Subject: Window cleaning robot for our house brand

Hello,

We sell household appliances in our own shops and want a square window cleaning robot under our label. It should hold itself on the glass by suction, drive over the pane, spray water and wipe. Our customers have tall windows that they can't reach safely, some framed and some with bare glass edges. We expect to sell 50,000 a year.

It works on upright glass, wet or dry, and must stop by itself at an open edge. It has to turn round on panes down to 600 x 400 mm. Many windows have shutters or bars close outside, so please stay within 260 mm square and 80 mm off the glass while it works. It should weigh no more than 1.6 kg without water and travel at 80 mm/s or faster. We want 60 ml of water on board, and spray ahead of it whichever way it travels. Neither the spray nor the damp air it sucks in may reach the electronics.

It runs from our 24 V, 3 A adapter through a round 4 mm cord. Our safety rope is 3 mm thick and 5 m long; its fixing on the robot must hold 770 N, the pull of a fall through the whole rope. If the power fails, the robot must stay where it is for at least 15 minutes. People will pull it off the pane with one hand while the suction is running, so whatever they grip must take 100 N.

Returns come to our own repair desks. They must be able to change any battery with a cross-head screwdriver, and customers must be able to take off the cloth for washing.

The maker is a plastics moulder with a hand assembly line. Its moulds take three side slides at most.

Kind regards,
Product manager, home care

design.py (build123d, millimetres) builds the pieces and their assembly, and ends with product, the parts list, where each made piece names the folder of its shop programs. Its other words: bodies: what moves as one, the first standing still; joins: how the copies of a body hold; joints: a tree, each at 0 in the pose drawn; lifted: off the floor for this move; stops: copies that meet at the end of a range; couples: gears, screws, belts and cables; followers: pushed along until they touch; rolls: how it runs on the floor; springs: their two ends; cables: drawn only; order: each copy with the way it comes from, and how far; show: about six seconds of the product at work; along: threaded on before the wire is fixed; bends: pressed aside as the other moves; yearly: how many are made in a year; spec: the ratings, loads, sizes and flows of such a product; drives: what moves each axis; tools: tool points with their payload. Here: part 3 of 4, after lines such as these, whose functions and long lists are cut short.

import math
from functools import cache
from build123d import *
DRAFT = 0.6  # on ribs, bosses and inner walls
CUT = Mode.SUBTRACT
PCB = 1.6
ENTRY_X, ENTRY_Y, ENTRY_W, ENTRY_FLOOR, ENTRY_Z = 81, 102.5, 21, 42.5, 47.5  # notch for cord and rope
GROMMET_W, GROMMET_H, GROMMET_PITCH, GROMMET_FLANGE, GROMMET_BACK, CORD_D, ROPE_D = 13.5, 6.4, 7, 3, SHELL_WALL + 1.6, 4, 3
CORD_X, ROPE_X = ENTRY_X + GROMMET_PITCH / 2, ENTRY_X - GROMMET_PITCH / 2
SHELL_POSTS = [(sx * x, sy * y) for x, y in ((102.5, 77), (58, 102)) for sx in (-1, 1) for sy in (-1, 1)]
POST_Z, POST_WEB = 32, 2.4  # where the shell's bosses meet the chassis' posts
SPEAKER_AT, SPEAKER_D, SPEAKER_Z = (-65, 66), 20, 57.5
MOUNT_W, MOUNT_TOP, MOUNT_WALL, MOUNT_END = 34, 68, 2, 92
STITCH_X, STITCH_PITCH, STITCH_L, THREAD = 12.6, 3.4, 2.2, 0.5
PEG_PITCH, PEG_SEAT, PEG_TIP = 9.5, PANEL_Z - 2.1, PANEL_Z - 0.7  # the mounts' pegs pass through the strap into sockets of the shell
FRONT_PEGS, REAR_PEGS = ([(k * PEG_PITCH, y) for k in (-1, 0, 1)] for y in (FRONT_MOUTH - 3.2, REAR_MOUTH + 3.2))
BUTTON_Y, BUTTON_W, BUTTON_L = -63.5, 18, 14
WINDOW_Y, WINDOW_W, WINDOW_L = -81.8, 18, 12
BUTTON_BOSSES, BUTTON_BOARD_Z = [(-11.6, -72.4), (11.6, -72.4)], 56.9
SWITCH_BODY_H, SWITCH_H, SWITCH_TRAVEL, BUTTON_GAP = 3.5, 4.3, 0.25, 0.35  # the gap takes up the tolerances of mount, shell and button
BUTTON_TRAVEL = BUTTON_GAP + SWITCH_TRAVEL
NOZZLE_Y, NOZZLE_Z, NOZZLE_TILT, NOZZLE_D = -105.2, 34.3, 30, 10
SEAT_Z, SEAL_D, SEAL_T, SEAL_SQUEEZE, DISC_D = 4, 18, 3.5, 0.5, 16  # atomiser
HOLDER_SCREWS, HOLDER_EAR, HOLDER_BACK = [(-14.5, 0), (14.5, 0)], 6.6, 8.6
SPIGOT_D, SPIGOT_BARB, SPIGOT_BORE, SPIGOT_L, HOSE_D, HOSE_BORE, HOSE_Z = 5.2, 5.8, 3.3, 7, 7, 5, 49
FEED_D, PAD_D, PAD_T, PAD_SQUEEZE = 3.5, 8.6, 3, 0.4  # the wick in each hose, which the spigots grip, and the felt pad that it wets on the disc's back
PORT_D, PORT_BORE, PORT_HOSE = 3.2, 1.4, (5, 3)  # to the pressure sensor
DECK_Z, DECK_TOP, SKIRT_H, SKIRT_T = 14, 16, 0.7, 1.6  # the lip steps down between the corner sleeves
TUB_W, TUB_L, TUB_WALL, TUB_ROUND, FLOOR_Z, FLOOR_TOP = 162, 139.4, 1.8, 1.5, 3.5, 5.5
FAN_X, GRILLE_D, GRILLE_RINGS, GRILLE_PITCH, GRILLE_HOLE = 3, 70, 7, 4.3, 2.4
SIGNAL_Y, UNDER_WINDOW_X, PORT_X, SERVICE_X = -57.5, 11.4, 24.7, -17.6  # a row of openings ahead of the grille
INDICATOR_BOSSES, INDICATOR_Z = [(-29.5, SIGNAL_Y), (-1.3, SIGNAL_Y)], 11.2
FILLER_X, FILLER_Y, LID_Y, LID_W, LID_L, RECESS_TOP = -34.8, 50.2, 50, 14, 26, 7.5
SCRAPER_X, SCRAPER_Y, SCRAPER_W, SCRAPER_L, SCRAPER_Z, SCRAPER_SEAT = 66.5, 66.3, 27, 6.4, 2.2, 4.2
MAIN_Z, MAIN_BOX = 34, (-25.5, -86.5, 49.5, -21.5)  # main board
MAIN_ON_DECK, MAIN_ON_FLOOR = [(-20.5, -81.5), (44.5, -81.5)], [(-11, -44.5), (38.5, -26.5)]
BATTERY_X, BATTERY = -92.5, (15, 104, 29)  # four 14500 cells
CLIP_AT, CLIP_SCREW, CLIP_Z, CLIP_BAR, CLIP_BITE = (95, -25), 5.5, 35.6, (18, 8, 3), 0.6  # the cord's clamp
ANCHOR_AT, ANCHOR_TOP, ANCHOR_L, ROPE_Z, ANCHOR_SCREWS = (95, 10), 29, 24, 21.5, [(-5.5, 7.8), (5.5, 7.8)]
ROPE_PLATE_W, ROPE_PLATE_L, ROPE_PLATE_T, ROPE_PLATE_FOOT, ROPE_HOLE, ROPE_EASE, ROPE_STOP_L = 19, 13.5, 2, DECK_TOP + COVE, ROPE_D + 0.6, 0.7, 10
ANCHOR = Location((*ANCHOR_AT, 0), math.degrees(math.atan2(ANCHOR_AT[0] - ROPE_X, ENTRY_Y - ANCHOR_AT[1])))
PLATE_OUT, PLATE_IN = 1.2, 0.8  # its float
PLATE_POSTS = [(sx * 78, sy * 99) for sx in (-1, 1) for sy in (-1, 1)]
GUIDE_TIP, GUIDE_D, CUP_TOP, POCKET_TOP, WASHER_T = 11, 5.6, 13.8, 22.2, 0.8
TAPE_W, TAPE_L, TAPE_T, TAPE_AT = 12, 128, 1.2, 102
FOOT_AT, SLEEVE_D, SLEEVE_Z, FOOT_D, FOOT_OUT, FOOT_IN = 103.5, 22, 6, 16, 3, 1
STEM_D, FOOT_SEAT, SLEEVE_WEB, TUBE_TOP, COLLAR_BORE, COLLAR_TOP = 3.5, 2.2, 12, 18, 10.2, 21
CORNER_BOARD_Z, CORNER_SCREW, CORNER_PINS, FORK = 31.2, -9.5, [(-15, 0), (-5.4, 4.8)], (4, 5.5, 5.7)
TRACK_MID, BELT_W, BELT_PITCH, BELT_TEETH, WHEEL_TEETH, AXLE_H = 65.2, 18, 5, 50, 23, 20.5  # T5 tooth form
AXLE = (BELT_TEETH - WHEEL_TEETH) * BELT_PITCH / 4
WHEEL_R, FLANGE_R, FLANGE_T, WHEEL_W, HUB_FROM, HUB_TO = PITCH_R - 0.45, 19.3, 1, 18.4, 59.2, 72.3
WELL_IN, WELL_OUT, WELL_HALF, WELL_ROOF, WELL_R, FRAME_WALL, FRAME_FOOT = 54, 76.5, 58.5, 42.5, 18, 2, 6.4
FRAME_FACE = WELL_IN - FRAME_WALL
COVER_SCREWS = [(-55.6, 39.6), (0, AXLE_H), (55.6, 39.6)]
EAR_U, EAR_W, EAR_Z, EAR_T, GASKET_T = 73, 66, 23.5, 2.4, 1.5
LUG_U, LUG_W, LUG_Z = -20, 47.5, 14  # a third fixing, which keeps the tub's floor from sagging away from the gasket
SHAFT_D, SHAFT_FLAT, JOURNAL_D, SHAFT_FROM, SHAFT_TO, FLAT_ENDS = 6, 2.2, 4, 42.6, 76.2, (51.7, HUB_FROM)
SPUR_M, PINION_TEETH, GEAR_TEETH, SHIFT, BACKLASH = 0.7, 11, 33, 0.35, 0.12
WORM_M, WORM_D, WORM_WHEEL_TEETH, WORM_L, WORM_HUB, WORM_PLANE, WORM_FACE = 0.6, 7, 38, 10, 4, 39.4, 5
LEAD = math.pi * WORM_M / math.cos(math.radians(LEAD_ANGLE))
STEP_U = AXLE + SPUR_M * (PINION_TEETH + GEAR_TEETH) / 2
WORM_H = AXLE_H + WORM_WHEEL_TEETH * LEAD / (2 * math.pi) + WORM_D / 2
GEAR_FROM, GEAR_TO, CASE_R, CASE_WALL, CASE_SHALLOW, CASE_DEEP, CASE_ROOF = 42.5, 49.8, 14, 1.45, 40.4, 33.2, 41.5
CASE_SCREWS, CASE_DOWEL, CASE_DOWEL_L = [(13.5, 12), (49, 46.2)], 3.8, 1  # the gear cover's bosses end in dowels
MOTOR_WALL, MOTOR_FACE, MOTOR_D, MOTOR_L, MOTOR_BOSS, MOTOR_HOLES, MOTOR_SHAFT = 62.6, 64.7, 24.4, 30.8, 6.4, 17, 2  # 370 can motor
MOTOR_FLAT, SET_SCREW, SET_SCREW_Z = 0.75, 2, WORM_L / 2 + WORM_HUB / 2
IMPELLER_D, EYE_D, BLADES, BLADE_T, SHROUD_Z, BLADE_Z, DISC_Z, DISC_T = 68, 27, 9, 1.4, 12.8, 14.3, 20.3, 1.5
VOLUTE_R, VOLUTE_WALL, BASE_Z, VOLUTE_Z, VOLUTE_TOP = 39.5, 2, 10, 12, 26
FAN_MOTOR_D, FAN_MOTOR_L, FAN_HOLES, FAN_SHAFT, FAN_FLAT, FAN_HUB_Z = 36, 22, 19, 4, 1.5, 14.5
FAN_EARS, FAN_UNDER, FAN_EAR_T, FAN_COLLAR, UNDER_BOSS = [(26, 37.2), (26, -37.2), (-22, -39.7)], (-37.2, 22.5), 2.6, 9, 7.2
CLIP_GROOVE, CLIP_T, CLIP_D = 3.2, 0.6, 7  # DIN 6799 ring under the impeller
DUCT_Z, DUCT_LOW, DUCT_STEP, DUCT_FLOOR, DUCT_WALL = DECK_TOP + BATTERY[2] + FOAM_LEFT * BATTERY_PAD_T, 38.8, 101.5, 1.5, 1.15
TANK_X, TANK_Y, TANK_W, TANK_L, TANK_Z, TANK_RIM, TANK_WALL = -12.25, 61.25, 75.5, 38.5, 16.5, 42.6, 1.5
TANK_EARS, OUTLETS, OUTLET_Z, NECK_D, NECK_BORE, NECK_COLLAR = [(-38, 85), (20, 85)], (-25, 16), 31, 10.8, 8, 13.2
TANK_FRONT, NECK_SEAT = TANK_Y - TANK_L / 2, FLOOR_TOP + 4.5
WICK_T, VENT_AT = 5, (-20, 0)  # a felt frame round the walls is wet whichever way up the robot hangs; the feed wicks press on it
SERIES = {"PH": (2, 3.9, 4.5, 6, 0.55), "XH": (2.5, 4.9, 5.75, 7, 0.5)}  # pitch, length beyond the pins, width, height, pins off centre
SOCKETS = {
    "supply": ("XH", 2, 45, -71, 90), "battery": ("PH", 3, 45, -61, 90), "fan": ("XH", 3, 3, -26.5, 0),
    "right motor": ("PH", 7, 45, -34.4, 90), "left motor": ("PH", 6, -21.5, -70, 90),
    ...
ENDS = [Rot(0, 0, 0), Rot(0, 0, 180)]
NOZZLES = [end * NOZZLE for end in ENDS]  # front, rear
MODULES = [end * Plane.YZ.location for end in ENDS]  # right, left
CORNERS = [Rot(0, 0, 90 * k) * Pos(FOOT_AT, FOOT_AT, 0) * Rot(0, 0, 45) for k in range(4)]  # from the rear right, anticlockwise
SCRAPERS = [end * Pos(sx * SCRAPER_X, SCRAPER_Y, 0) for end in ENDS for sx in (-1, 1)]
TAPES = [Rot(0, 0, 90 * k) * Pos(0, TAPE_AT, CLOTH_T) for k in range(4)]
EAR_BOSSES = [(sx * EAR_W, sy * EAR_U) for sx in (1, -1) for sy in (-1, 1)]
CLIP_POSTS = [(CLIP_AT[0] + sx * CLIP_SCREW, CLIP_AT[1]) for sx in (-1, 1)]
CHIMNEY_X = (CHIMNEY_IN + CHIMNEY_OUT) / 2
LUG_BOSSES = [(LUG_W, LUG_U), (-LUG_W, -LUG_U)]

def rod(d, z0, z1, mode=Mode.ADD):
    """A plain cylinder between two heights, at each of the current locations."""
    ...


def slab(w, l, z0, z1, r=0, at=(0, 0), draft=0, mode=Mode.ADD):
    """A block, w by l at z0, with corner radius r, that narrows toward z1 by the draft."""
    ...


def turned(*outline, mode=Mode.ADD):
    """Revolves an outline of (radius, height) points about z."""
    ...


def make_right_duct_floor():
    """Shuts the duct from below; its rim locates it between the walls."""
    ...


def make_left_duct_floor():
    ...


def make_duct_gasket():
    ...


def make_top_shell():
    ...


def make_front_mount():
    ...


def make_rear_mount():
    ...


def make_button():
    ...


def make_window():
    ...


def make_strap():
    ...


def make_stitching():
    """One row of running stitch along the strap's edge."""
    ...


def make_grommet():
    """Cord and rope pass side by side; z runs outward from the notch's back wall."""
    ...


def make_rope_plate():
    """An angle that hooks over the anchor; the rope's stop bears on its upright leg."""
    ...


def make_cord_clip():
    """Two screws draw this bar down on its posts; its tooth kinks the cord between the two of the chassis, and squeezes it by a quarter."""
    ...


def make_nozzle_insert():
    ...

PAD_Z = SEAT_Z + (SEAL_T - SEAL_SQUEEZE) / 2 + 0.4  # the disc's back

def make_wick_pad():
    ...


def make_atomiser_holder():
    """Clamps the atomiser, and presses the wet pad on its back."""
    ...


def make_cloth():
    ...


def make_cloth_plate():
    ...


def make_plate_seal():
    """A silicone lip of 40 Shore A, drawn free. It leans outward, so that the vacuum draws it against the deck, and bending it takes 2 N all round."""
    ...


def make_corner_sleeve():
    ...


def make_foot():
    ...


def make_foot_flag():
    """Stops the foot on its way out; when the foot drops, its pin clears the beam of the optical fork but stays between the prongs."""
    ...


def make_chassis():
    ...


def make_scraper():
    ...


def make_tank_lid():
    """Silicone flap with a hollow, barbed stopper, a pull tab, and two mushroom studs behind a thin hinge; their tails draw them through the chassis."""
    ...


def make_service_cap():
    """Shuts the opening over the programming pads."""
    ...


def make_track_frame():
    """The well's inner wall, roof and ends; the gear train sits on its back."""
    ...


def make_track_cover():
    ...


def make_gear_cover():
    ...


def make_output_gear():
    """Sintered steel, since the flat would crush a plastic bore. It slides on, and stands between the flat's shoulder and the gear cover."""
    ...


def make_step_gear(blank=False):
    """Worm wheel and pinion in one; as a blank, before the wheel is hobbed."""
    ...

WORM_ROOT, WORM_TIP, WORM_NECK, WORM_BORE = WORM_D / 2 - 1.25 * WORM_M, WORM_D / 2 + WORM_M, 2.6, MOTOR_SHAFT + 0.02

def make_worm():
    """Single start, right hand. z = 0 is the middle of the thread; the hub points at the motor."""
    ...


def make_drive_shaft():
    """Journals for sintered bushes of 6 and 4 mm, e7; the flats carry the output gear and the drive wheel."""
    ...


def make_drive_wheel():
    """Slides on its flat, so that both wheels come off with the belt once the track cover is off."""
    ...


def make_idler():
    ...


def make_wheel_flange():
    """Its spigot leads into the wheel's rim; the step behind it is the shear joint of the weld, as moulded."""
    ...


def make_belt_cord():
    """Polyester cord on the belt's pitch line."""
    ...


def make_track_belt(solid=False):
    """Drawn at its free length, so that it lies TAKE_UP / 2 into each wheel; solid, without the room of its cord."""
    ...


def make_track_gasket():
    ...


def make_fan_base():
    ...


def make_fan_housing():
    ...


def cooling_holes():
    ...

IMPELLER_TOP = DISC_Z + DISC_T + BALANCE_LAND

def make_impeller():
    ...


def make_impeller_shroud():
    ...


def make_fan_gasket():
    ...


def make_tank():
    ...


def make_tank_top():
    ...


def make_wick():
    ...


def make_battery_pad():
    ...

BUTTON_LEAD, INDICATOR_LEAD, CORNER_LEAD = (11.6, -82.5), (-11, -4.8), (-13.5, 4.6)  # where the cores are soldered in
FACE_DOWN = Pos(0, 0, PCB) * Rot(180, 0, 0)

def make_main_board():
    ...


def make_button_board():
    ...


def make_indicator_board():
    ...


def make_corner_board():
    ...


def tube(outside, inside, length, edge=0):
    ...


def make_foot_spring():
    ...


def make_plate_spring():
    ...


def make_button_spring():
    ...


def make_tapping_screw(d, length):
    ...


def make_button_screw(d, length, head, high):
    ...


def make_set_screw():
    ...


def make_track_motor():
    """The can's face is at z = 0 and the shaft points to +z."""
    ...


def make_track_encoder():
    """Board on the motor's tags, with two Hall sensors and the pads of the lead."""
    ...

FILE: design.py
def make_track_rotor():
    with BuildPart() as rotor:
        rod(MOTOR_SHAFT, -MOTOR_L - 4.2, MOTOR_FACE - STEP_U + WORM_L / 2 - 1.5)
        chamfer(rotor.edges().group_by(Axis.Z)[-1], 0.2)
        slab(1, MOTOR_SHAFT, 5, MOTOR_FACE - STEP_U + WORM_L / 2, at=(MOTOR_FLAT + 0.5, 0), mode=CUT)
        rod(9, -MOTOR_L - 4.2, -MOTOR_L - 2)  # the encoder's magnet
        rod(4, 1.8, 2.2)  # thrust washer
    return rotor.part


def make_fan_motor():
    """Stands on its face at z = 0, with the shaft down; the lower ball bearing sits in its boss."""
    with BuildPart() as motor:
        rod(FAN_MOTOR_D, 0, FAN_MOTOR_L)
        chamfer(motor.edges().filter_by(GeomType.CIRCLE), 0.6)
        rod(10, -1.8, 0)
        rod(FAN_SHAFT + 0.06, -2, FAN_MOTOR_L, CUT)
        rod(9, FAN_MOTOR_L - 1.5, FAN_MOTOR_L, CUT)
        with Locations(cooling_holes()):
            rod(5, 0, FAN_MOTOR_L, CUT)
        with GridLocations(FAN_HOLES, 0, 2, 1):
            rod(3, 0, 4.5, CUT)
    return motor.part


def make_fan_rotor():
    hub = FAN_HUB_Z - VOLUTE_TOP
    with BuildPart() as rotor:
        rod(FAN_SHAFT, hub - 2, FAN_MOTOR_L - 0.3)
        chamfer(rotor.edges().group_by(Axis.Z)[0], 0.3)
        rod(FAN_SHAFT, hub - CLIP_T - 0.04, hub, CUT)
        rod(CLIP_GROOVE, hub - CLIP_T - 0.04, hub)
        slab(2, FAN_SHAFT, hub - 2, IMPELLER_TOP - VOLUTE_TOP - 0.3, at=(FAN_FLAT + 1, 0), mode=CUT)
        rod(7, FAN_MOTOR_L - 1.4, FAN_MOTOR_L - 0.8)  # circlips
        rod(6.5, -2.5, -1.9)
    return rotor.part


def make_e_clip():
    with BuildPart() as clip:
        rod(CLIP_D, 0, CLIP_T)
        rod(CLIP_GROOVE, 0, CLIP_T, CUT)
        slab(CLIP_D, 0.8 * CLIP_GROOVE, 0, CLIP_T, at=(CLIP_D / 2, 0), mode=CUT)
    return clip.part


def make_battery():
    w, l, h = BATTERY
    with BuildPart() as pack:
        with BuildSketch(Plane.XZ):
            with Locations((0, h / 2)):
                RectangleRounded(w, h, 5)
        extrude(amount=l / 2, both=True)
        fillet(pack.faces().filter_by(Plane.XZ).edges(), 1.5)
    return pack.part


def make_speaker():
    """Its rim lies on z = 0 and the magnet points down."""
    with BuildPart() as speaker:
        r = SPEAKER_D / 2
        turned((0, -0.9), (3.6, -1.4), (r - 1.6, -0.5), (r - 1.6, 0), (r, 0), (r, -1), (r - 1.9, -1), (7.5, -2.5), (5, -2.5), (5, -4), (0, -4))
    return speaker.part


def make_atomiser():
    with BuildPart() as disc:
        rod(DISC_D, -0.4, 0.4)
        rod(7.6, -0.4, 0.2, CUT)  # the perforated steel membrane spans the piezo ring
    return disc.part


def make_atomiser_seal():
    r, snout, mouth, half = SEAL_D / 2, NOZZLE_D / 2 - 0.05, -SEAT_Z - 1.4, SEAL_T / 2
    with BuildPart() as seal:
        turned((snout - 0.6, mouth), (snout, mouth), (snout, -half), (r, -half), (r, half), (4.6, half), (4.6, 0.4), (DISC_D / 2, 0.4), (DISC_D / 2, -0.4), (3.9, -0.4))
    return seal.part


def make_o_ring():
    with BuildPart() as o_ring:
        Torus((10.5 + 1.5) / 2, 0.75)
    return o_ring.part


def make_tape():
    """Either half of a hook and loop tape."""
    with BuildPart() as tape:
        slab(TAPE_L, TAPE_W, 0, TAPE_T / 2)
    return tape.part


def swept(points, outside, inside=0):
    with BuildPart() as part:
        with BuildLine() as way:
            FilletPolyline(*points, radius=HOSE_BEND)
        with BuildSketch(Plane(points[0], z_dir=Vector(points[1]) - Vector(points[0]))):
            Circle(outside / 2)
            if inside:
                Circle(inside / 2, mode=CUT)
        sweep(path=way.wire())
    return part.part


HOSE_BEND, FEED_PRESS = 11.5, 0.4
HOSE_CORNERS = ([(OUTLETS[0], 28, OUTLET_Z), (OUTLETS[0] - 1, 4, HOSE_Z - 3), (OUTLETS[0] + 1, -16, HOSE_Z - 2), (0, -50, HOSE_Z)],
                [(OUTLETS[1], 23.5, OUTLET_Z), (0, 23.5, HOSE_Z)])


def water_way(k, start, end):
    """From start behind the tank's front wall to end along the jet of the front (0) or rear (1) nozzle."""
    turn = (HOSE_Z - NOZZLE_Z) / math.sin(math.radians(NOZZLE_TILT))
    return [(OUTLETS[k], TANK_FRONT + start, OUTLET_Z), *HOSE_CORNERS[k], *((NOZZLES[k] * Pos(0, 0, z)).position for z in (turn, end))]


def hose(k):
    return swept(water_way(k, -0.6, HOLDER_BACK + 2), HOSE_D, HOSE_BORE)


def feed_wick(k):
    """Runs through the hose and both spigots, and presses into the tank's felt and into the pad on the disc."""
    return swept(water_way(k, TANK_WALL + 0.15 + FEED_PRESS, PAD_Z + PAD_T - 2 * PAD_SQUEEZE), FEED_D)


def make_front_hose():
    return hose(0)


def make_rear_hose():
    return hose(1)


def make_front_wick():
    return feed_wick(0)


def make_rear_wick():
    return feed_wick(1)


def make_pressure_hose():
    return tube(*PORT_HOSE, MAIN_Z - 4 - FLOOR_TOP - 0.5)


def make_pressure_sensor():
    with BuildPart() as sensor:
        slab(7, 7, 0, -3.5)
        rod(PORT_D, -3.5, -10)
        rod(1.2, -2, -10, CUT)
    return sensor.part


def make_optical_fork():
    with BuildPart() as fork:
        slab(*FORK[:2], 0, FORK[2])
        slab(FORK[0], 3, 1.2, FORK[2], mode=CUT)
    return fork.part


def make_switch_body():
    with BuildPart() as body:
        slab(6, 6, 0, SWITCH_BODY_H)
        rod(3.7, SWITCH_H - 1.6 - SWITCH_TRAVEL, SWITCH_BODY_H, CUT)
        with GridLocations(7.5, 4.5, 2, 2):
            slab(1.5, 0.7, 0, 0.3)
    return body.part


def make_switch_stem():
    return tube(3.5, 0, 1.6, edge=0.15)


def make_socket(series, ways):
    pitch, more, width, height, _ = SERIES[series]
    length = pitch * (ways - 1) + more
    with BuildPart() as socket:
        slab(length, width, 0, height)
        slab(length - 1.2, width - 1.2, 1.6, height, mode=CUT)
        slab(1.4, 1, 1.6, height, at=(0, 0.3 - width / 2), mode=CUT)  # keyway
    return socket.part


def make_plug(series, ways):
    pitch, more, width, height, _ = SERIES[series]
    length = pitch * (ways - 1) + more
    with BuildPart() as plug:
        slab(length - 1.16, width - 1.16, 1.6, height)
        slab(1.2, 1, 2.2, height, at=(0, 0.5 - width / 2))  # key
        slab(length - 0.2, width - 0.4, height, height + 2)
        with GridLocations(pitch, 0, ways, 1):
            slab(1.3, 1.6, height + 1, height + 2, mode=CUT)
    return plug.part


# ---------------------------------------------------------------- assembly

def upright(points, z):
    return [Pos(x, y, z) for x, y in points]


def inverted(points, z):
    return [Pos(x, y, z) * Rot(180, 0, 0) for x, y in points]


def each(frames, *places):
    return [frame * place for frame in frames for place in places]


def socket_place(name):
    x, y, turn = SOCKETS[name][2:]
    return Pos(x, y, MAIN_Z + PCB) * Rot(0, 0, turn)


def sockets_of(series, ways):
    return [socket_place(name) for name, row in SOCKETS.items() if row[:2] == (series, ways)]


DRIVE_AXLE, IDLE_AXLE, STEP_AXLE = Pos(AXLE, AXLE_H), Pos(-AXLE, AXLE_H) * Rot(0, 0, 180), Pos(STEP_U, AXLE_H)
WORM_PLACE = Plane((STEP_U, WORM_H, WORM_PLANE), x_dir=(0, -1, 0), z_dir=(1, 0, 0)).location
MOTOR_PLACE = Plane((MOTOR_FACE, WORM_H, WORM_PLANE), x_dir=(0, 1, 0), z_dir=(-1, 0, 0)).location

MOTOR_GRIP = MOTOR_FACE - MOTOR_WALL - (FRAME_FACE - WORM_PLANE - 2.35) * math.tan(math.radians(DRAFT))
SEAL_PLACE = Pos(0, 0, SEAT_Z + (SEAL_T - SEAL_SQUEEZE) / 2)
SWITCH_PLACE = Pos(0, BUTTON_Y, BUTTON_BOARD_Z + PCB)
ENTRY_PLACE = Plane((ENTRY_X, ENTRY_Y - 0.05, ENTRY_Z), x_dir=(1, 0, 0), z_dir=(0, 1, 0)).location
ROPE_STOP_PLACE = ANCHOR * Plane((0, -ROPE_PLATE_T, ROPE_Z), z_dir=(0, -1, 0)).location

if __name__ == "__main__":
    long_screw, small_screw, slim_screw = make_tapping_screw(2.9, 9.5), make_tapping_screw(2.2, 6.5), make_tapping_screw(2.2, 9.5)
    motor_screw = make_button_screw(3, 5, 5.7, 1.65)
    copies = lambda places, piece: [place * piece for place in places]
    assembly = Compound(children=[
        Location() * make_chassis(),  # Chassis-1
        Location() * make_top_shell(),  # Top shell-1
        *copies(inverted(SHELL_POSTS, POST_Z - POST_WEB), long_screw),  # Shell screw
        Location() * make_front_mount(),  # Front mount-1
        Location() * make_rear_mount(),  # Rear mount-1
        *copies(inverted(FRONT_PEGS + REAR_PEGS, PEG_SEAT), small_screw),  # Mount screw
        Location() * make_strap(),  # Strap-1
        *copies([Pos(-STITCH_X, 0, 0), Pos(STITCH_X, 0, 0)], make_stitching()),  # Stitching
        Pos(0, BUTTON_Y, 0) * make_button(),  # Button-1
        *copies([Pos(0, WINDOW_Y, MOUNT_TOP - MOUNT_WALL), *inverted([(UNDER_WINDOW_X, SIGNAL_Y)], FLOOR_TOP)], make_window()),  # Window
        Pos(0, 0, BUTTON_BOARD_Z) * make_button_board(),  # Button board-1
        *copies(inverted(BUTTON_BOSSES, BUTTON_BOARD_Z), slim_screw),  # Button board screw
        SWITCH_PLACE * make_switch_body(),  # Switch body-1
        SWITCH_PLACE * Pos(0, 0, SWITCH_H - 1.6) * make_switch_stem(),  # Switch stem-1
        SWITCH_PLACE * Pos(0, 0, SWITCH_BODY_H) * make_button_spring(),  # Button spring-1
        Pos(*SPEAKER_AT, SPEAKER_Z) * make_speaker(),  # Speaker-1
        ENTRY_PLACE * make_grommet(),  # Grommet-1
        Location() * make_right_duct_floor(),  # Right duct floor-1
        Location() * make_left_duct_floor(),  # Left duct floor-1
        *copies(each(ENDS, Pos(CHIMNEY_X, 0, DUCT_Z - GASKET_T)), make_duct_gasket()),  # Duct gasket
        ANCHOR * make_rope_plate(),  # Rope plate-1
        *copies(each([ANCHOR], *upright(ANCHOR_SCREWS, ANCHOR_TOP + ROPE_PLATE_T)), long_screw),  # Anchor screw
        ROPE_STOP_PLACE * tube(6.5, ROPE_D, ROPE_STOP_L, edge=0.15),  # Rope stop-1
        Pos(*CLIP_AT, CLIP_Z) * make_cord_clip(),  # Cord clip-1
        *copies(upright(CLIP_POSTS, CLIP_Z + CLIP_BAR[2]), long_screw),  # Clip screw

        Location() * make_cloth_plate(),  # Cloth plate-1
        Location() * make_cloth(),  # Cloth-1
        *copies(each(TAPES, Pos(0, 0, TAPE_T / 2)), make_tape()),  # Hook tape
        *copies(TAPES, make_tape()),  # Loop tape
        Location() * make_plate_seal(),  # Plate seal-1
        *copies(upright(PLATE_POSTS, CUP_TOP), make_plate_spring()),  # Plate spring
        *copies(upright(PLATE_POSTS, GUIDE_TIP - WASHER_T), tube(9, 3.2, WASHER_T)),  # Washer
        *copies(inverted(PLATE_POSTS, GUIDE_TIP - WASHER_T), long_screw),  # Plate screw

        *copies(CORNERS, make_corner_sleeve()),  # Corner sleeve
        *copies(CORNERS, make_foot()),  # Foot
        *copies(CORNERS, make_foot_flag()),  # Foot flag
        *copies(each(CORNERS, Pos(0, 0, FOOT_SEAT)), make_foot_spring()),  # Foot spring
        *copies(each(CORNERS, Pos(0, 0, CORNER_BOARD_Z) * FACE_DOWN), make_corner_board()),  # Corner board
        *copies(each(CORNERS, *inverted([(0, 0)], CORNER_BOARD_Z)), make_optical_fork()),  # Optical fork
        *copies(each(CORNERS, Pos(CORNER_SCREW, 0, CORNER_BOARD_Z + PCB)), small_screw),  # Corner screw

        *copies(MODULES, make_track_frame()),  # Track frame
        *copies(MODULES, make_track_cover()),  # Track cover
        *copies(each(MODULES, *upright(COVER_SCREWS, WELL_OUT + FRAME_WALL)), slim_screw),  # Track cover screw
        *copies(MODULES, make_gear_cover()),  # Gear cover
        *copies(each(MODULES, *upright(CASE_SCREWS, WELL_IN)), small_screw),  # Gear cover screw
        *copies(each(MODULES, MOTOR_PLACE), make_track_motor()),  # Track motor
        *copies(each(MODULES, MOTOR_PLACE), make_track_encoder()),  # Track encoder
        *copies(each(MODULES, MOTOR_PLACE), make_track_rotor()),  # Track rotor
        *copies(each(each(MODULES, MOTOR_PLACE), *upright([(-MOTOR_HOLES / 2, 0), (MOTOR_HOLES / 2, 0)], MOTOR_GRIP)), motor_screw),  # Track motor screw
        *copies(each(MODULES, WORM_PLACE), make_worm()),  # Worm
        *copies(each(MODULES, WORM_PLACE * Plane((-MOTOR_FLAT - SET_SCREW, 0, SET_SCREW_Z), z_dir=(-1, 0, 0)).location), make_set_screw()),  # Worm screw
        *copies(each(MODULES, STEP_AXLE), make_step_gear()),  # Step gear
        *copies(each(MODULES, STEP_AXLE * Pos(0, 0, FRAME_FACE + 0.9 - 18)), tube(3, 0, 18, edge=0.3)),  # Gear pin
        *copies(each(MODULES, DRIVE_AXLE), make_output_gear()),  # Output gear
        *copies(each(MODULES, DRIVE_AXLE), make_drive_shaft()),  # Drive shaft
        *copies(each(MODULES, DRIVE_AXLE * Pos(0, 0, HUB_FROM - 6.2)), tube(10, SHAFT_D, 6, edge=0.3)),  # Inner bush
        *copies(each(MODULES, DRIVE_AXLE * Pos(0, 0, WELL_OUT - 4)), tube(8, JOURNAL_D, 4, edge=0.3)),  # Outer bush
        *copies(each(MODULES, DRIVE_AXLE), make_drive_wheel()),  # Drive wheel
        *copies(each(MODULES, IDLE_AXLE), make_idler()),  # Idler
        *copies(each(MODULES, IDLE_AXLE * Pos(0, 0, FRAME_FACE + 1.2)), tube(4, 0, 24, edge=0.4)),  # Idler pin
        *copies(each(MODULES, DRIVE_AXLE, IDLE_AXLE), make_wheel_flange()),  # Wheel flange
        *copies(each(MODULES, Pos(0, AXLE_H)), make_track_belt()),  # Track belt
        *copies(each(MODULES, Pos(0, AXLE_H)), make_belt_cord()),  # Belt cord
        *copies(each(ENDS, Pos((WELL_IN + WELL_OUT) / 2, 0, FLOOR_TOP)), make_track_gasket()),  # Track gasket
        *copies(upright(EAR_BOSSES, EAR_Z + EAR_T + 0.02), long_screw),  # Module screw
        *copies(upright(LUG_BOSSES, LUG_Z + EAR_T + 0.02), slim_screw),  # Lug screw
        *copies(SCRAPERS, make_scraper()),  # Scraper
        *copies(each(SCRAPERS, *inverted([(0, 0)], SCRAPER_SEAT)), small_screw),  # Scraper screw

        Pos(FAN_X, 0, FAN_COLLAR) * make_fan_gasket(),  # Fan gasket-1
        Location() * make_fan_base(),  # Fan base-1
        Location() * make_fan_housing(),  # Fan housing-1
        *copies([*upright(FAN_EARS, VOLUTE_Z + FAN_EAR_T), *inverted([FAN_UNDER], BASE_Z - 2.4)], slim_screw),  # Fan screw
        Pos(FAN_X, 0, VOLUTE_TOP) * make_fan_motor(),  # Fan motor-1
        Pos(FAN_X, 0, VOLUTE_TOP) * make_fan_rotor(),  # Fan rotor-1
        *copies(inverted([(FAN_X - FAN_HOLES / 2, 0), (FAN_X + FAN_HOLES / 2, 0)], VOLUTE_TOP - VOLUTE_WALL), motor_screw),  # Fan motor screw
        Pos(FAN_X, 0, 0) * make_impeller(),  # Impeller-1
        Pos(FAN_X, 0, 0) * make_impeller_shroud(),  # Impeller shroud-1
        Pos(FAN_X, 0, FAN_HUB_Z - CLIP_T) * make_e_clip(),  # Impeller ring-1

        Location() * make_tank(),  # Tank-1
        Pos(TANK_X, TANK_Y, TANK_RIM) * make_tank_top(),  # Tank top-1
        Pos(TANK_X, TANK_Y, OUTLET_Z - WICK_T / 2) * make_wick(),  # Wick-1
        Pos(TANK_X, TANK_Y, TANK_RIM + TANK_WALL) * Pos(VENT_AT) * tube(8, 0, 0.3),  # Tank vent-1
        *copies(upright(TANK_EARS, TANK_RIM), long_screw),  # Tank screw
        Pos(FILLER_X, FILLER_Y, RECESS_TOP + 1) * make_o_ring(),  # Neck O-ring-1
        Pos(FILLER_X, FILLER_Y, 0) * make_tank_lid(),  # Tank lid-1
        *copies(NOZZLES, make_nozzle_insert()),  # Nozzle insert
        *copies(each(NOZZLES, SEAL_PLACE), make_atomiser()),  # Atomiser
        *copies(each(NOZZLES, SEAL_PLACE), make_atomiser_seal()),  # Atomiser seal
        *copies(NOZZLES, make_atomiser_holder()),  # Atomiser holder
        *copies(each(NOZZLES, *upright(HOLDER_SCREWS, HOLDER_BACK)), small_screw),  # Holder screw
        Location() * make_front_hose(),  # Front hose-1
        Location() * make_rear_hose(),  # Rear hose-1
        Location() * make_front_wick(),  # Front wick-1
        Location() * make_rear_wick(),  # Rear wick-1
        *copies(each(NOZZLES, Pos(0, 0, PAD_Z)), make_wick_pad()),  # Wick pad

        Pos(0, 0, MAIN_Z) * make_main_board(),  # Main board-1
        *copies(upright(MAIN_ON_DECK + MAIN_ON_FLOOR, MAIN_Z + PCB), long_screw),  # Main board screw
        Pos(PORT_X, SIGNAL_Y, MAIN_Z) * make_pressure_sensor(),  # Pressure sensor-1
        Pos(PORT_X, SIGNAL_Y, FLOOR_TOP + 0.5) * make_pressure_hose(),  # Pressure hose-1
        Pos(0, SIGNAL_Y, INDICATOR_Z) * FACE_DOWN * make_indicator_board(),  # Indicator board-1
        *copies(upright(INDICATOR_BOSSES, INDICATOR_Z + PCB), small_screw),  # Indicator screw
        Pos(SERVICE_X, SIGNAL_Y, 0) * make_service_cap(),  # Service cap-1
        Pos(BATTERY_X, 0, DECK_TOP) * make_battery(),  # Battery-1
        Pos(BATTERY_X, 0, DECK_TOP + BATTERY[2]) * make_battery_pad(),  # Battery pad-1
        *copies(sockets_of("PH", 2), make_socket("PH", 2)),  # PH2 socket
        *copies(sockets_of("PH", 2), make_plug("PH", 2)),  # PH2 plug
        *copies(sockets_of("PH", 3), make_socket("PH", 3)),  # PH3 socket
        *copies(sockets_of("PH", 3), make_plug("PH", 3)),  # PH3 plug
        *copies(sockets_of("PH", 4), make_socket("PH", 4)),  # PH4 socket
        *copies(sockets_of("PH", 4), make_plug("PH", 4)),  # PH4 plug
        *copies(sockets_of("PH", 5), make_socket("PH", 5)),  # PH5 socket
        *copies(sockets_of("PH", 5), make_plug("PH", 5)),  # PH5 plug
        *copies(sockets_of("PH", 6), make_socket("PH", 6)),  # PH6 socket
        *copies(sockets_of("PH", 6), make_plug("PH", 6)),  # PH6 plug
        *copies(sockets_of("PH", 7), make_socket("PH", 7)),  # PH7 socket
        *copies(sockets_of("PH", 7), make_plug("PH", 7)),  # PH7 plug
        *copies(sockets_of("PH", 8), make_socket("PH", 8)),  # PH8 socket
        *copies(sockets_of("PH", 8), make_plug("PH", 8)),  # PH8 plug
        *copies(sockets_of("XH", 2), make_socket("XH", 2)),  # XH2 socket
        *copies(sockets_of("XH", 2), make_plug("XH", 2)),  # XH2 plug
        *copies(sockets_of("XH", 3), make_socket("XH", 3)),  # XH3 socket
        *copies(sockets_of("XH", 3), make_plug("XH", 3)),  # XH3 plug
        *copies(sockets_of("XH", 4), make_socket("XH", 4)),  # XH4 socket
        *copies(sockets_of("XH", 4), make_plug("XH", 4)),  # XH4 plug
        *copies(sockets_of("XH", 5), make_socket("XH", 5)),  # XH5 socket
        *copies(sockets_of("XH", 5), make_plug("XH", 5)),  # XH5 plug
    ])


# ---------------------------------------------------------------- product

def made(name, material, finish, **more):
    return {name: {"folder": name.lower().replace(" ", "_"), "material": material, "finish": finish, **more}}


def bought(names, what, **more):
    return {name: {"bought": what, **more} for name in names.split(", ")}


def some(name, *numbers):
    return [f"{name}-{n}" for n in numbers]


def span(name, count, first=1):
    return some(name, *range(first, first + count))


def tapped(d, pitch, apart, depth):
    return [{"male": False, "d": d, "pitch": pitch, "from": [x, 0, 0], "to": [x, 0, depth]} for x in (-apart / 2, apart / 2)]


def put(what, way=None, travel=40, **more):
    return {"put": [what] if isinstance(what, str) else what, **({"from": list(way), "travel": travel} if way else {}), **more}


def lead(d, finishes, *corners):
    """Cores, one for each finish, laid side by side along straight runs and bent round each corner at a little over three times their bundle."""
    count, points = len(finishes), [Vector(p) for p in corners]
    ring_r = d / 2 / math.sin(math.pi / count) if count > 1 else 0
    ways = [(b - a).normalized() for a, b in zip(points, points[1:])]
    side = Plane(points[0], z_dir=ways[0]).x_dir
    marks = [(points[0], ways[0], side)]
    for corner, come, go in zip(points[1:], ways, ways[1:]):
        reach = 3.25 * (d + 2 * ring_r) * math.tan(math.radians(come.get_angle(go)) / 2)
        before, side = side, side.rotate(Axis((0, 0, 0), come.cross(go)), come.get_angle(go))
        for mark in ((corner - come * reach, come, before), (corner + go * reach, go, side)):
            if (mark[0] - marks[-1][0]).length > 1.5 and (mark[0] - points[-1]).length > 1.5:
                marks.append(mark)
    marks.append((points[-1], ways[-1], side))
    core = lambda k: [["frame", [round(v, 2) for v in p + (x * ring_r).rotate(Axis((0, 0, 0), way), 360 * k / count)], [round(v, 3) for v in way]] for p, way, x in marks]
    return [{"d": d, "finish": finish, "through": core(k)} for k, finish in enumerate(finishes)]


def cores(count):
    return [f"{colour} rubber" for colour in ("red", "black", "yellow", "blue", "green", "white", "orange", "grey")[:count]]


def off_plug(name, height):
    """A lead's first two corners: its plug's back."""
    series, _, x, y, _ = SOCKETS[name]
    return (x, y, MAIN_Z + PCB + SERIES[series][3] + 2), (x, y, height)


def down_to(place, height):
    x, y, z = place.position
    return (x, y, height), (x, y, z)


def to_atomiser(k):
    return [(NOZZLES[k] * Pos(0, v, SEAT_Z + 1.5)).position for v in (-20, -SEAL_D / 2)]


UP, DOWN = (0, 0, 1), (0, 0, -1)
SIDES = (("right", 1, 1), ("left", 2, -1))  # name, copy, sign of x
CORNER_NAMES = ("rear right", "rear left", "front left", "front right")
CORD_Z = CLIP_Z - CORD_D / 2 + 0.2
SPUR_RATIO = GEAR_TEETH / PINION_TEETH
CORNER_PADS = each(CORNERS, Pos(0, 0, CORNER_BOARD_Z) * FACE_DOWN * Pos(CORNER_LEAD))
ENCODER_PADS = each(MODULES, MOTOR_PLACE * Pos(9.7, 0, -MOTOR_L - 2))
PLUG_KINDS = sorted({row[:2] for row in SOCKETS.values()})
PLUG_COPIES = [f"{series}{ways} %s-{k + 1}" for series, ways in PLUG_KINDS for k in range(len(sockets_of(series, ways)))]
TRACK_MOTOR = "brushed DC motor 370 with carbon brushes, 24 V 6 W, 10 mN m at 6000 rpm and 0.4 A, stall 1.8 A, with Hall encoder"
FAN_MOTOR = "brushless DC fan motor 3622 with two ball bearings, 12 to 24 V 35 W, 1250 rpm/V, 15 mN m at 20000 rpm"
ATOMISER = "ultrasonic piezo atomiser disc 16 mm, 110 kHz 1.5 W, with silicone seal"
SWITCH = "SMD push key 6 x 6, 4.3 high, 0.25 travel, 2.6 N, 50 mA"
WHITE, GREY, DARK, BLACK = "#e9edf0 plastic", "#a9adb0 plastic", "#7c7e80 plastic", "black plastic"


def module_steps(side, k, s):
    out, inward, behind, ahead = (s, 0, 0), (-s, 0, 0), (0, s, 0), (0, -s, 0)
    worm_axis = [s * WORM_PLANE, s * STEP_U, WORM_H]
    return {"group": f"{side} module", "steps": [
        put(f"Track frame-{k}"), put([f"Inner bush-{k}", f"Idler pin-{k}"], out), put(f"Gear pin-{k}", inward),
        put([f"Track motor-{k}", f"Track encoder-{k}", f"Track rotor-{k}"], behind), put(span("Track motor screw", 2, 2 * k - 1), ahead, 20),
        put(f"Drive shaft-{k}", out), put(f"Output gear-{k}", inward, 25), put(f"Step gear-{k}", inward, 25),
        put(f"Worm-{k}", ahead, 30, lead=round(LEAD, 4), at=worm_axis), put(f"Worm screw-{k}", UP, 20),  # screwed in past the wheel's teeth; both meshes are then greased
        put(f"Gear cover-{k}", inward, 30), put(span("Gear cover screw", 2, 2 * k - 1), out),
        {"group": f"{side} belt", "steps": [put(f"Belt cord-{k}"), put(f"Track belt-{k}", out, 25), put([f"Drive wheel-{k}", f"Idler-{k}"], inward, 25), put(span("Wheel flange", 2, 2 * k - 1), out, 15)]},
        put(f"@{side} belt", out),  # the chamfers of shaft, pin and hubs spread the wheels, and so tension the belt
        {"group": f"{side} cover", "steps": [put(f"Track cover-{k}"), put(f"Outer bush-{k}", inward, 10)]}, put(f"@{side} cover", out, 15),
        put(span("Track cover screw", 3, 3 * k - 2), out, 15)]}


def nozzle_steps(k):
    inward = (NOZZLES[k - 1] * Pos(0, 0, 1)).position - NOZZLES[k - 1].position
    return {"group": f"nozzle {k}", "steps": [put(f"Nozzle insert-{k}"), put([f"Atomiser-{k}", f"Atomiser seal-{k}"], inward, 15),
                                              put(f"Wick pad-{k}", inward, 15), put(f"Atomiser holder-{k}", inward, 15), put(span("Holder screw", 2, 2 * k - 1), inward, 15)]}


product = {
    "name": "Square tracked window cleaning robot",
    "yearly": 50000,
    "pieces": {
        **made("Top shell", "ABS", WHITE), **made("Chassis", "ABS", GREY), **made("Cloth plate", "ABS", DARK), **made("Cloth", "fabric", "#77787a fabric"),
        **made("Front mount", "ABS", GREY), **made("Rear mount", "ABS", GREY), **made("Button", "ABS", GREY), **made("Window", "PC", "#333436 plastic"),
        **made("Strap", "leather", "#7b7c7e leather"), **made("Grommet", "rubber EPDM", "black rubber"), **made("Rope plate", "stainless steel 304", "stainless steel"),
        **made("Cord clip", "PA6-GF30", BLACK), **made("Right duct floor", "ABS", DARK), **made("Left duct floor", "ABS", DARK), **made("Duct gasket", "foam", "black foam"),
        **made("Nozzle insert", "ABS", GREY), **made("Atomiser holder", "ABS", GREY), **made("Tank", "ABS", "#dfe9ee plastic"), **made("Tank top", "ABS", "#dfe9ee plastic"),
        **made("Tank lid", "silicone", "grey rubber"), **made("Service cap", "silicone", "grey rubber"),
        **made("Corner sleeve", "ABS", GREY), **made("Foot", "acetal (POM)", BLACK), **made("Foot flag", "acetal (POM)", BLACK),
        **made("Foot spring", "stainless steel 304", "stainless steel"), **made("Plate spring", "stainless steel 304", "stainless steel"),
        **made("Button spring", "stainless steel 304", "stainless steel"), **made("Wick", "felt", "white felt"), **made("Wick pad", "felt", "white felt"), **made("Battery pad", "foam", "black foam"),
        **made("Plate seal", "silicone", "black rubber"), **made("Track gasket", "foam", "black foam"), **made("Fan gasket", "foam", "black foam"),
        **made("Track frame", "PA6-GF30", BLACK), **made("Track cover", "PA6-GF30", BLACK), **made("Gear cover", "PA6-GF30", BLACK),
        **made("Worm", "brass C360", "brass", threads=[{"male": False, "d": SET_SCREW, "pitch": 0.4, "from": [-WORM_NECK, 0, SET_SCREW_Z], "to": [-MOTOR_SHAFT / 2, 0, SET_SCREW_Z]}]),
        **made("Step gear", "acetal (POM)", "white plastic"), **made("Output gear", "sintered steel", "steel"),
        **made("Drive shaft", "stainless steel 303", "stainless steel"), **made("Drive wheel", "acetal (POM)", "white plastic"), **made("Idler", "acetal (POM)", "white plastic"),
        **made("Wheel flange", "acetal (POM)", "white plastic"), **made("Track belt", "rubber EPDM", "dark grey rubber"), **made("Scraper", "acetal (POM)", GREY),
        **made("Fan base", "ABS", BLACK), **made("Fan housing", "ABS", BLACK), **made("Impeller", "PA6-GF30", DARK), **made("Impeller shroud", "PA6-GF30", DARK),
        **made("Main board", "FR4", "green"), **made("Button board", "FR4", "green"), **made("Indicator board", "FR4", "green"), **made("Corner board", "FR4", "green"),
        **bought("Shell screw, Clip screw, Anchor screw, Plate screw, Module screw, Tank screw, Main board screw", "TAPPING 2.9x9.5"),
        **bought("Mount screw, Corner screw, Gear cover screw, Scraper screw, Holder screw, Indicator screw", "TAPPING 2.2x6.5"),
        **bought("Button board screw, Track cover screw, Fan screw, Lug screw", "TAPPING 2.2x9.5"),
        **bought("Track motor screw, Fan motor screw", "ISO7380 M3x5"), **bought("Worm screw", "ISO4026 M2x2"),  # these have a dry locking patch
        **bought("Impeller ring", "DIN6799 3.2"), **bought("Rope stop", "stop sleeve for 3 mm rope, crimped on", material="aluminium", finish="aluminium", grams=0.7),
        **bought("Tank vent", "self-adhesive vent patch, 8 across, waterproof membrane on a polyester carrier", material="PET", finish="white plastic", grams=0.02),
        **bought("Washer", "large or penny washer ISO7093 M3, 9 x 0.8, zinc steel", material="steel", finish="zinc steel", grams=0.35),
        **bought("Gear pin", "ISO2338 3x18"), **bought("Idler pin", "ISO2338 4x24", material="stainless steel", finish="stainless steel"), **bought("Neck O-ring", "ORING 10.5x1.5"),
        **bought("Inner bush", "sintered bronze bush 6 x 10 x 6", material="sintered bronze", finish="bronze", grams=2),
        **bought("Outer bush", "sintered bronze bush 4 x 8 x 4", material="sintered bronze", finish="bronze", grams=1),
        **bought("Track motor", TRACK_MOTOR, material="steel", finish="nickel", grams=57, threads=tapped(3, 0.5, MOTOR_HOLES, -4)),
        **bought("Track rotor", TRACK_MOTOR, material="steel", finish="steel", grams=2), **bought("Track encoder", TRACK_MOTOR, material="FR4", finish="green", grams=2),
        **bought("Fan motor", FAN_MOTOR, material="steel", finish="nickel", grams=99, threads=tapped(3, 0.5, FAN_HOLES, 4.5)),
        **bought("Fan rotor", FAN_MOTOR, material="stainless steel", finish="stainless steel", grams=3.5),
        **bought("Battery", "lithium-ion battery pack 4 x 14500, 14.8 V 600 mAh, with protection board and thermistor", material="PVC", finish="blue plastic", grams=82),
        **bought("Speaker", "small loudspeaker 20 x 4, 8 ohm, 0.5 W", material="steel", finish="zinc steel", grams=2.5),
        **bought("Atomiser", ATOMISER, material="stainless steel", finish="dark grey paint", grams=0.8), **bought("Atomiser seal", ATOMISER, material="silicone", finish="black rubber", grams=0.7),
        **bought("Front hose, Rear hose", "silicone hose 5 x 7", material="silicone", finish="#dfe6e8 rubber", tube=HOSE_D),
        **bought("Front wick, Rear wick", "wick cord of bonded polyester fibre, 3.5 across, cut to length", material="felt", finish="white felt"),
        **bought("Pressure hose", "silicone hose 3 x 5", material="silicone", finish="#dfe6e8 rubber", tube=PORT_HOSE[0]),
        **bought("Pressure sensor", "pressure sensor XGZP6859D, 0 to -10 kPa, 3.3 V", material="PBT", finish=BLACK, grams=0.5),
        **bought("Optical fork", "slotted optical sensor TCPT1600X01, 3 mm gap, 3.3 V 5 mA", material="PC", finish=BLACK, grams=0.2),
        **bought("Switch body", SWITCH, material="PA6", finish=BLACK, grams=0.25), **bought("Switch stem", SWITCH, material="acetal", finish=GREY, grams=0.03),
        **bought("Belt cord", "polyester tension cord for toothed belts, dipped for rubber", material="fabric", finish="white fabric", grams=1.1),
        **bought("Hook tape, Loop tape", "hook and loop tape, 12 wide, the hook half self-adhesive", material="fabric", finish="dark grey fabric", grams=0.6),
        **bought("Stitching", "polyester sewing thread", material="fabric", finish="black fabric", grams=0.05),
        **{f"{series}{ways} {part}": {"bought": f"JST {series} connector {part}, {ways} ways", "material": "PA6", "finish": "white plastic", "grams": 0.1 * ways}
           for series, ways in PLUG_KINDS for part in ("socket", "plug")},
    },
    "bodies": {
        "frame": ["Chassis-1"],
        **{name: members for side, k, _ in SIDES for name, members in (
            (f"{side} drive", [f"Drive wheel-{k}", f"Wheel flange-{2 * k - 1}", f"Drive shaft-{k}", f"Output gear-{k}"]),
            (f"{side} idler", [f"Idler-{k}", f"Wheel flange-{2 * k}"]), (f"{side} step gear", [f"Step gear-{k}"]), (f"{side} worm", [f"Worm-{k}", f"Worm screw-{k}", f"Track rotor-{k}"]))},
        "fan": ["Impeller-1", "Impeller shroud-1", "Impeller ring-1", "Fan rotor-1"],
        **{f"{name} foot": [f"Foot-{k}", f"Foot flag-{k}"] for k, name in enumerate(CORNER_NAMES, 1)},
        "plate": ["Cloth plate-1", "Cloth-1", "Plate seal-1", *span("Hook tape", 4), *span("Loop tape", 4)],
        "button": ["Button-1"], "switch": ["Switch stem-1"],
    },
    # Every weld is ultrasonic. Foam, hook tape and vent patch come with their glue on them. The cloth peels off its hook tape for washing
    "joins": [
        *[join for _, k, _ in SIDES for join in (
            [f"Inner bush-{k}", f"Track frame-{k}", "press"], [f"Outer bush-{k}", f"Track cover-{k}", "press"],
            [f"Wheel flange-{2 * k - 1}", f"Drive wheel-{k}", "weld"], [f"Wheel flange-{2 * k}", f"Idler-{k}", "weld"],
            [f"Track belt-{k}", f"Belt cord-{k}", "overmould"], [f"Stitching-{k}", "Strap-1", "sew"])],
        *[join for k in range(1, 5) for join in (
            [f"Corner sleeve-{k}", "Chassis-1", "snap"], [f"Foot flag-{k}", f"Foot-{k}", "weld"], [f"Optical fork-{k}", f"Corner board-{k}", "solder"],
            [f"Hook tape-{k}", "Cloth plate-1", "glue"], [f"Loop tape-{k}", "Cloth-1", "glue"])],
        ["Impeller shroud-1", "Impeller-1", "weld"], ["Impeller-1", "Fan rotor-1", "press"], ["Impeller ring-1", "Fan rotor-1", "snap"],
        ["Tank top-1", "Tank-1", "weld"], ["Tank vent-1", "Tank top-1", "glue"], ["Battery pad-1", "Battery-1", "glue"], ["Plate seal-1", "Cloth plate-1", "press"],
        *[join for side, k, _ in SIDES for join in ([f"{side.title()} duct floor-1", "Top shell-1", "glue"], [f"Duct gasket-{k}", f"{side.title()} duct floor-1", "glue"])],
        *[[gasket, "Chassis-1", "glue"] for gasket in ("Fan gasket-1", *span("Track gasket", 2))],
        ["Window-1", "Front mount-1", "glue"], ["Window-2", "Chassis-1", "glue"], ["Speaker-1", "Top shell-1", "glue"], ["Grommet-1", "Top shell-1", "snap"],
        ["Tank lid-1", "Tank-1", "snap"], ["Tank lid-1", "Chassis-1", "snap"], ["Service cap-1", "Chassis-1", "snap"], ["Switch body-1", "Button board-1", "solder"], ["Pressure sensor-1", "Main board-1", "solder"],
        ["Front hose-1", "Tank-1", "press"], ["Front hose-1", "Atomiser holder-1", "press"], ["Rear hose-1", "Tank-1", "press"], ["Rear hose-1", "Atomiser holder-2", "press"],  # over barbs
        ["Pressure hose-1", "Chassis-1", "press"], ["Pressure hose-1", "Pressure sensor-1", "press"],
        *[join for name in PLUG_COPIES for join in ([name % "socket", "Main board-1", "solder"], [name % "plug", name % "socket", "press"])],  # a friction lock
    ],
    "joints": [
        *[joint for side, _, s in SIDES for joint in (
            {"name": f"{side} track", "type": "hinge", "on": "frame", "moves": f"{side} drive", "at": [s * TRACK_MID, s * AXLE, AXLE_H], "axis": [1, 0, 0]},
            {"name": f"{side} idler", "type": "hinge", "on": "frame", "moves": f"{side} idler", "at": [s * TRACK_MID, -s * AXLE, AXLE_H], "axis": [1, 0, 0]},
            {"name": f"{side} step gear", "type": "hinge", "on": "frame", "moves": f"{side} step gear", "at": [s * GEAR_FROM, s * STEP_U, AXLE_H], "axis": [1, 0, 0]},
            {"name": f"{side} worm", "type": "hinge", "on": "frame", "moves": f"{side} worm", "at": [s * WORM_PLANE, s * STEP_U, WORM_H], "axis": [0, 1, 0]})],
        {"name": "fan", "type": "hinge", "on": "frame", "moves": "fan", "at": [FAN_X, 0, DISC_Z], "axis": [0, 0, 1]},
        # Feet and plate move while the robot stays on the pane: a foot drops where it runs past the edge, and the plate follows the cloth's thickness
        *[{"name": f"{name} foot", "type": "slide", "on": "frame", "moves": f"{name} foot", "at": [*place.position][:2] + [DECK_Z], "axis": [0, 0, 1],
           "range": [-FOOT_OUT, FOOT_IN], "lifted": True} for name, place in zip(CORNER_NAMES, CORNERS)],
        {"name": "plate", "type": "slide", "on": "frame", "moves": "plate", "at": [0, 0, CUP_TOP], "axis": [0, 0, 1], "range": [-PLATE_OUT, PLATE_IN], "lifted": True},
        {"name": "button", "type": "slide", "on": "frame", "moves": "button", "at": [0, BUTTON_Y, MOUNT_TOP - 1], "axis": [0, 0, -1], "range": [0, BUTTON_TRAVEL]},
        {"name": "switch", "type": "slide", "on": "frame", "moves": "switch", "at": [0, BUTTON_Y, BUTTON_BOARD_Z + PCB + 3], "axis": [0, 0, -1], "range": [0, SWITCH_TRAVEL]},
    ],

    "stops": [
        *[stop for k, name in enumerate(CORNER_NAMES, 1) for stop in (
            {"joint": f"{name} foot", "at": -FOOT_OUT, "between": [f"Foot flag-{k}", f"Corner sleeve-{k}"]},
            {"joint": f"{name} foot", "at": FOOT_IN, "between": [f"Foot-{k}", f"Corner sleeve-{k}"]})],
        {"joint": "plate", "at": -PLATE_OUT, "between": ["Cloth plate-1", "Washer-1"]}, {"joint": "plate", "at": PLATE_IN, "between": ["Cloth plate-1", "Chassis-1"]},
        {"joint": "button", "at": 0, "between": ["Button-1", "Front mount-1"]}, {"joint": "button", "at": BUTTON_TRAVEL, "between": ["Button-1", "Switch stem-1"]},
        {"joint": "switch", "at": SWITCH_TRAVEL, "between": ["Switch stem-1", "Switch body-1"]},
    ],
    "followers": [{"joint": "switch", "between": ["Switch stem-1", "Button-1"], "toward": -1}],
    "bends": [["Plate seal-1", "Chassis-1"]],
    "couples": [couple for side, k, _ in SIDES for couple in (
        {"follows": f"{side} step gear", "drive": f"{side} track", "ratio": -SPUR_RATIO, "between": [f"Step gear-{k}", f"Output gear-{k}"]},
        {"follows": f"{side} worm", "drive": f"{side} step gear", "ratio": WORM_WHEEL_TEETH, "between": [f"Worm-{k}", f"Step gear-{k}"]},
        {"follows": f"{side} idler", "drive": f"{side} track", "between": [f"Idler-{k}", f"Drive wheel-{k}"], "belt": f"Track belt-{k}"})],
    # Fan: 71 m/s at the impeller's rim gives 3.1 kPa. The cloth lets in 3 l/s, for which the two slots take 0.3 kPa; 2.8 kPa pull with 96 N within the plate's seal.
    # Plate springs, lip and feet take 7 + 2 + 3.5 N of it, and the tracks 83 N, which grip with 66 N on dry glass and 41 N on wet. The cloth bears 12 N with its own suction, and drags 8 N.
    # With the fan off, the springs of plate and feet carry nearly all the weight; so the tracks start only once the pressure sensor reads the vacuum, on a level pane too.
    # Tracks: worm and gears run in lithium grease for plastics. With the motor's thrust washer, bushes and belt they pass 0.31: 10 mN m x 114 x 0.31 = 0.35 N m, or 19 N on each belt.
    # On the battery the fan slows to 17000 rpm, and the tracks keep 57 N for some 20 minutes.
    # Water needs no pressure and no open bore: the feed wicks draw it with 5 kPa, and lift 27 ml an hour through 145 mm to the upper nozzle; the robot uses about 20.
    "drives": [
        *[{"joint": f"{side} track", "by": [f"Track motor-{k}", f"Track rotor-{k}"], "rated": 0.35, "peak": 0.6, "speed": 315} for side, k, _ in SIDES],
        {"joint": "fan", "by": ["Fan motor-1", "Fan rotor-1"], "rated": 0.015, "peak": 0.02, "speed": 20000 * 6},
    ],
    "tools": [{"on": "Tank-1", "at": [TANK_X, TANK_Y, (TANK_Z + TANK_RIM) / 2], "payload_kg": 0.06}],
    "rolls": {"along": [0, -1, 0], "wheels": [wheel for side, k, _ in SIDES for wheel in ([f"{side} track", f"Drive wheel-{k}"], [f"{side} idler", f"Idler-{k}"])]},
    "springs": [
        *[{"copy": f"Foot spring-{k}", "from": [f"{name} foot", [*place.position][:2] + [FOOT_SEAT]], "to": ["frame", [*place.position][:2] + [SLEEVE_WEB]]}
          for k, (name, place) in enumerate(zip(CORNER_NAMES, CORNERS), 1)],
        *[{"copy": f"Plate spring-{k}", "from": ["plate", [x, y, CUP_TOP]], "to": ["frame", [x, y, POCKET_TOP]]} for k, (x, y) in enumerate(PLATE_POSTS, 1)],
        {"copy": "Button spring-1", "from": ["frame", [0, BUTTON_Y, BUTTON_BOARD_Z + PCB + SWITCH_BODY_H]], "to": ["button", [0, BUTTON_Y, MOUNT_TOP - MOUNT_WALL]]},
    ],
    # Rails, all on the main board:
    #   24 V, 3 A   adapter -> cord -> XH2 -> fuse. Feeds the charger, the fan rail through a diode, and through a fuse two piezo drivers -> PH2 -> atomisers.
    #   14.8 V, 2 A battery -> PH3 (with its thermistor) -> fuse -> switch -> diode -> fan rail; a four-cell charger gives it 0.29 A, and stops at 16.8 V. Without mains the fan runs on, and the tracks only correct what their encoders count as creep, at a quarter of full speed.
    #   fan rail    14 to 24 V, 3 A: three-phase driver -> XH3 -> fan motor; both track bridges; step-down converter.
    #   5 V, 0.5 A  converter: amplifier -> PH2 -> speaker; regulator.
    #   3.3 V, 0.2 A controller, inertial and pressure sensors, encoders, forks, receivers and lamps.
    # Each track motor (limited to 0.65 A) and its encoder: DRV8870 bridge, its shunt on an analogue input, and two timer inputs -> PH7 (right) or PH6 (left). Each corner fork: one input -> XH4, PH4, PH5 or XH5, from the rear right, anticlockwise.
    # Button, receiver and lamps -> PH8; the underside's receiver, lamps and programming pads -> PH8. The button stops the tracks, never the fan while it holds.
    # The two leads to the top shell lie in loops, long enough for the top to stand on its left edge beside the chassis.
    "cables": [
        *lead(CORD_D, ["white rubber"], off_plug("supply", 0)[0], (50, -72, 56.5), (84, -76, 46), (CLIP_AT[0], -58, CORD_Z), (CLIP_AT[0], 40, CORD_Z), (CORD_X, 88, ENTRY_Z),
             (CORD_X, 117.5, ENTRY_Z), (CORD_X, 121, CORD_D / 2), (CORD_X + 25, 160, CORD_D / 2)),
        *lead(ROPE_D, ["white fabric"], *((ANCHOR * Pos(0, y, ROPE_Z)).position for y in (-ROPE_PLATE_T - ROPE_STOP_L, 2)), (ROPE_X, 95, ENTRY_Z),
             (ROPE_X, 116, ENTRY_Z), (ROPE_X, 119, ROPE_D / 2), (ROPE_X + 22, 160, ROPE_D / 2)),
        *lead(1.2, cores(3), *off_plug("battery", 55), (20, -52, 55.5), (-30, -52, 55.5), (-70, -72, 48), (BATTERY_X, -72, 33), (BATTERY_X, -BATTERY[1] / 2, 33)),
        *lead(1.2, cores(3), off_plug("fan", 0)[0], (8, -27, 52), (29, -22, 46), (29, -8, 34), (FAN_X + FAN_MOTOR_D / 2, 0, 34)),
        *lead(0.9, cores(6), *off_plug("right motor", 53), (28, -18, 50.5), (28, 18, 50.5), *down_to(ENCODER_PADS[0], 54)),
        *lead(0.9, cores(6), *off_plug("left motor", 54), *down_to(ENCODER_PADS[1], 54)),
        *lead(0.8, cores(4), *off_plug("rear right corner", 51), (70, -68, 49), (86, -66, 30), (106, -48, 34), (107, -20, 33), (105, 55, 38), (96, 72, 47), *down_to(CORNER_PADS[0], 47)),
        *lead(0.8, cores(4), *off_plug("rear left corner", 52), (-32, -35, 52), (-32, -20, 41), (-31, 18, 39), (-50, 32, 50), (-78, 70, 48), *down_to(CORNER_PADS[1], 49)),
        *lead(0.8, cores(4), *off_plug("front left corner", 53), (-60, -62, 53), *down_to(CORNER_PADS[2], 49)),
        *lead(0.8, cores(4), *off_plug("front right corner", 51), *down_to(CORNER_PADS[3], 49)),
        *lead(0.8, cores(2), *off_plug("speaker", 49), (-28, -30, 49), (-28, -22, 31), (-26, 22, 30), (-46, 30, 34), (-44, 38, 49), (-80, 18, 50), (-82, 46, 50),
             *down_to(Pos(SPEAKER_AT[0], SPEAKER_AT[1] - 6.4, SPEAKER_Z - 2.5), 48)),
        *lead(0.8, cores(2), *off_plug("front nozzle", 50), (-20, -90.5, 50), (-20, -90.5, 19.5), *to_atomiser(0)),
        *lead(0.8, cores(2), *off_plug("rear nozzle", 49), (25, -15, 47), (25, 50, 48), (11.5, 90.5, 49), (11.5, 90.5, 19.5), *to_atomiser(1)),
        *lead(0.7, cores(8), *off_plug("button", 52.5), (32, -94, 52), (44, -93, 21), (70, -87, 30), (72, -68, 54), (54, -60, 48), (36, -40, 48.5), (14, -44, 48), *down_to(Pos(*BUTTON_LEAD, BUTTON_BOARD_Z), 47.8)),
        *lead(0.7, cores(8), *off_plug("indicator", 52.5), (-29.4, -54, 52.5), (-29.4, -54, 22), *down_to(Pos(0, SIGNAL_Y, INDICATOR_Z) * FACE_DOWN * Pos(INDICATOR_LEAD), 22)),
    ],
    "order": [
        put("Chassis-1"),
        *[step for k in range(1, 5) for step in (
            {"group": f"foot {k}", "steps": [put(f"Corner sleeve-{k}"), put(f"Foot spring-{k}", DOWN, 20), put(f"Foot-{k}", DOWN, 30), put(f"Foot flag-{k}", UP, 20)]}, put(f"@foot {k}", DOWN, 30))],
        *[step for k in range(1, 5) for step in ({"group": f"corner {k}", "steps": [put(f"Corner board-{k}"), put(f"Optical fork-{k}", DOWN, 10)]}, put(f"@corner {k}", UP, 20))],
        put(span("Corner screw", 4), UP, 15), put("Window-2", UP), put("Indicator board-1", UP), put(span("Indicator screw", 2), UP),
        put([*span("Track gasket", 2), "Fan gasket-1", "Neck O-ring-1"], UP),
        *[step for side, k, s in SIDES for step in (module_steps(side, k, s), put(f"@{side} module", UP, 60))], put([*span("Module screw", 4), *span("Lug screw", 2)], UP),
        put(span("Scraper", 4), DOWN, 30), put(span("Scraper screw", 4), DOWN, 15),
        {"group": "fan", "steps": [
            put("Fan housing-1"), put(["Fan motor-1", "Fan rotor-1"], UP, 20), put(span("Fan motor screw", 2), DOWN, 25),
            {"group": "impeller", "steps": [put("Impeller-1"), put("Impeller shroud-1", DOWN, 10)]}, put("@impeller", DOWN, 20),
            put("Impeller ring-1", (-1, 0, 0), 6)]},  # the rotor is now run on a balancer, and its land is trimmed to G6.3
        put("Fan base-1", UP, 60), put("@fan", UP, 60), put(span("Fan screw", 3), UP), put("Fan screw-4", DOWN, 20),
        {"group": "tank", "steps": [put("Tank-1"), put("Wick-1", UP, 20), put("Tank top-1", UP, 15), put("Tank vent-1", UP, 5)]}, put("@tank", UP, 60), put(span("Tank screw", 2), UP, 20),
        *[step for k in (1, 2) for step in (nozzle_steps(k), put(f"@nozzle {k}", UP, 50))], put("Pressure hose-1", UP),
        {"group": "main board", "steps": [put("Main board-1"), put("Pressure sensor-1", DOWN, 15), put([name % "socket" for name in PLUG_COPIES], UP, 10)]},
        put("@main board", UP), put(span("Main board screw", 4), UP, 20),
        put(["Front wick-1", "Rear wick-1"], in_place="threaded"), put(["Front hose-1", "Rear hose-1"], in_place="threaded"),  # each hose comes with its wick in it, and is bent and pushed on
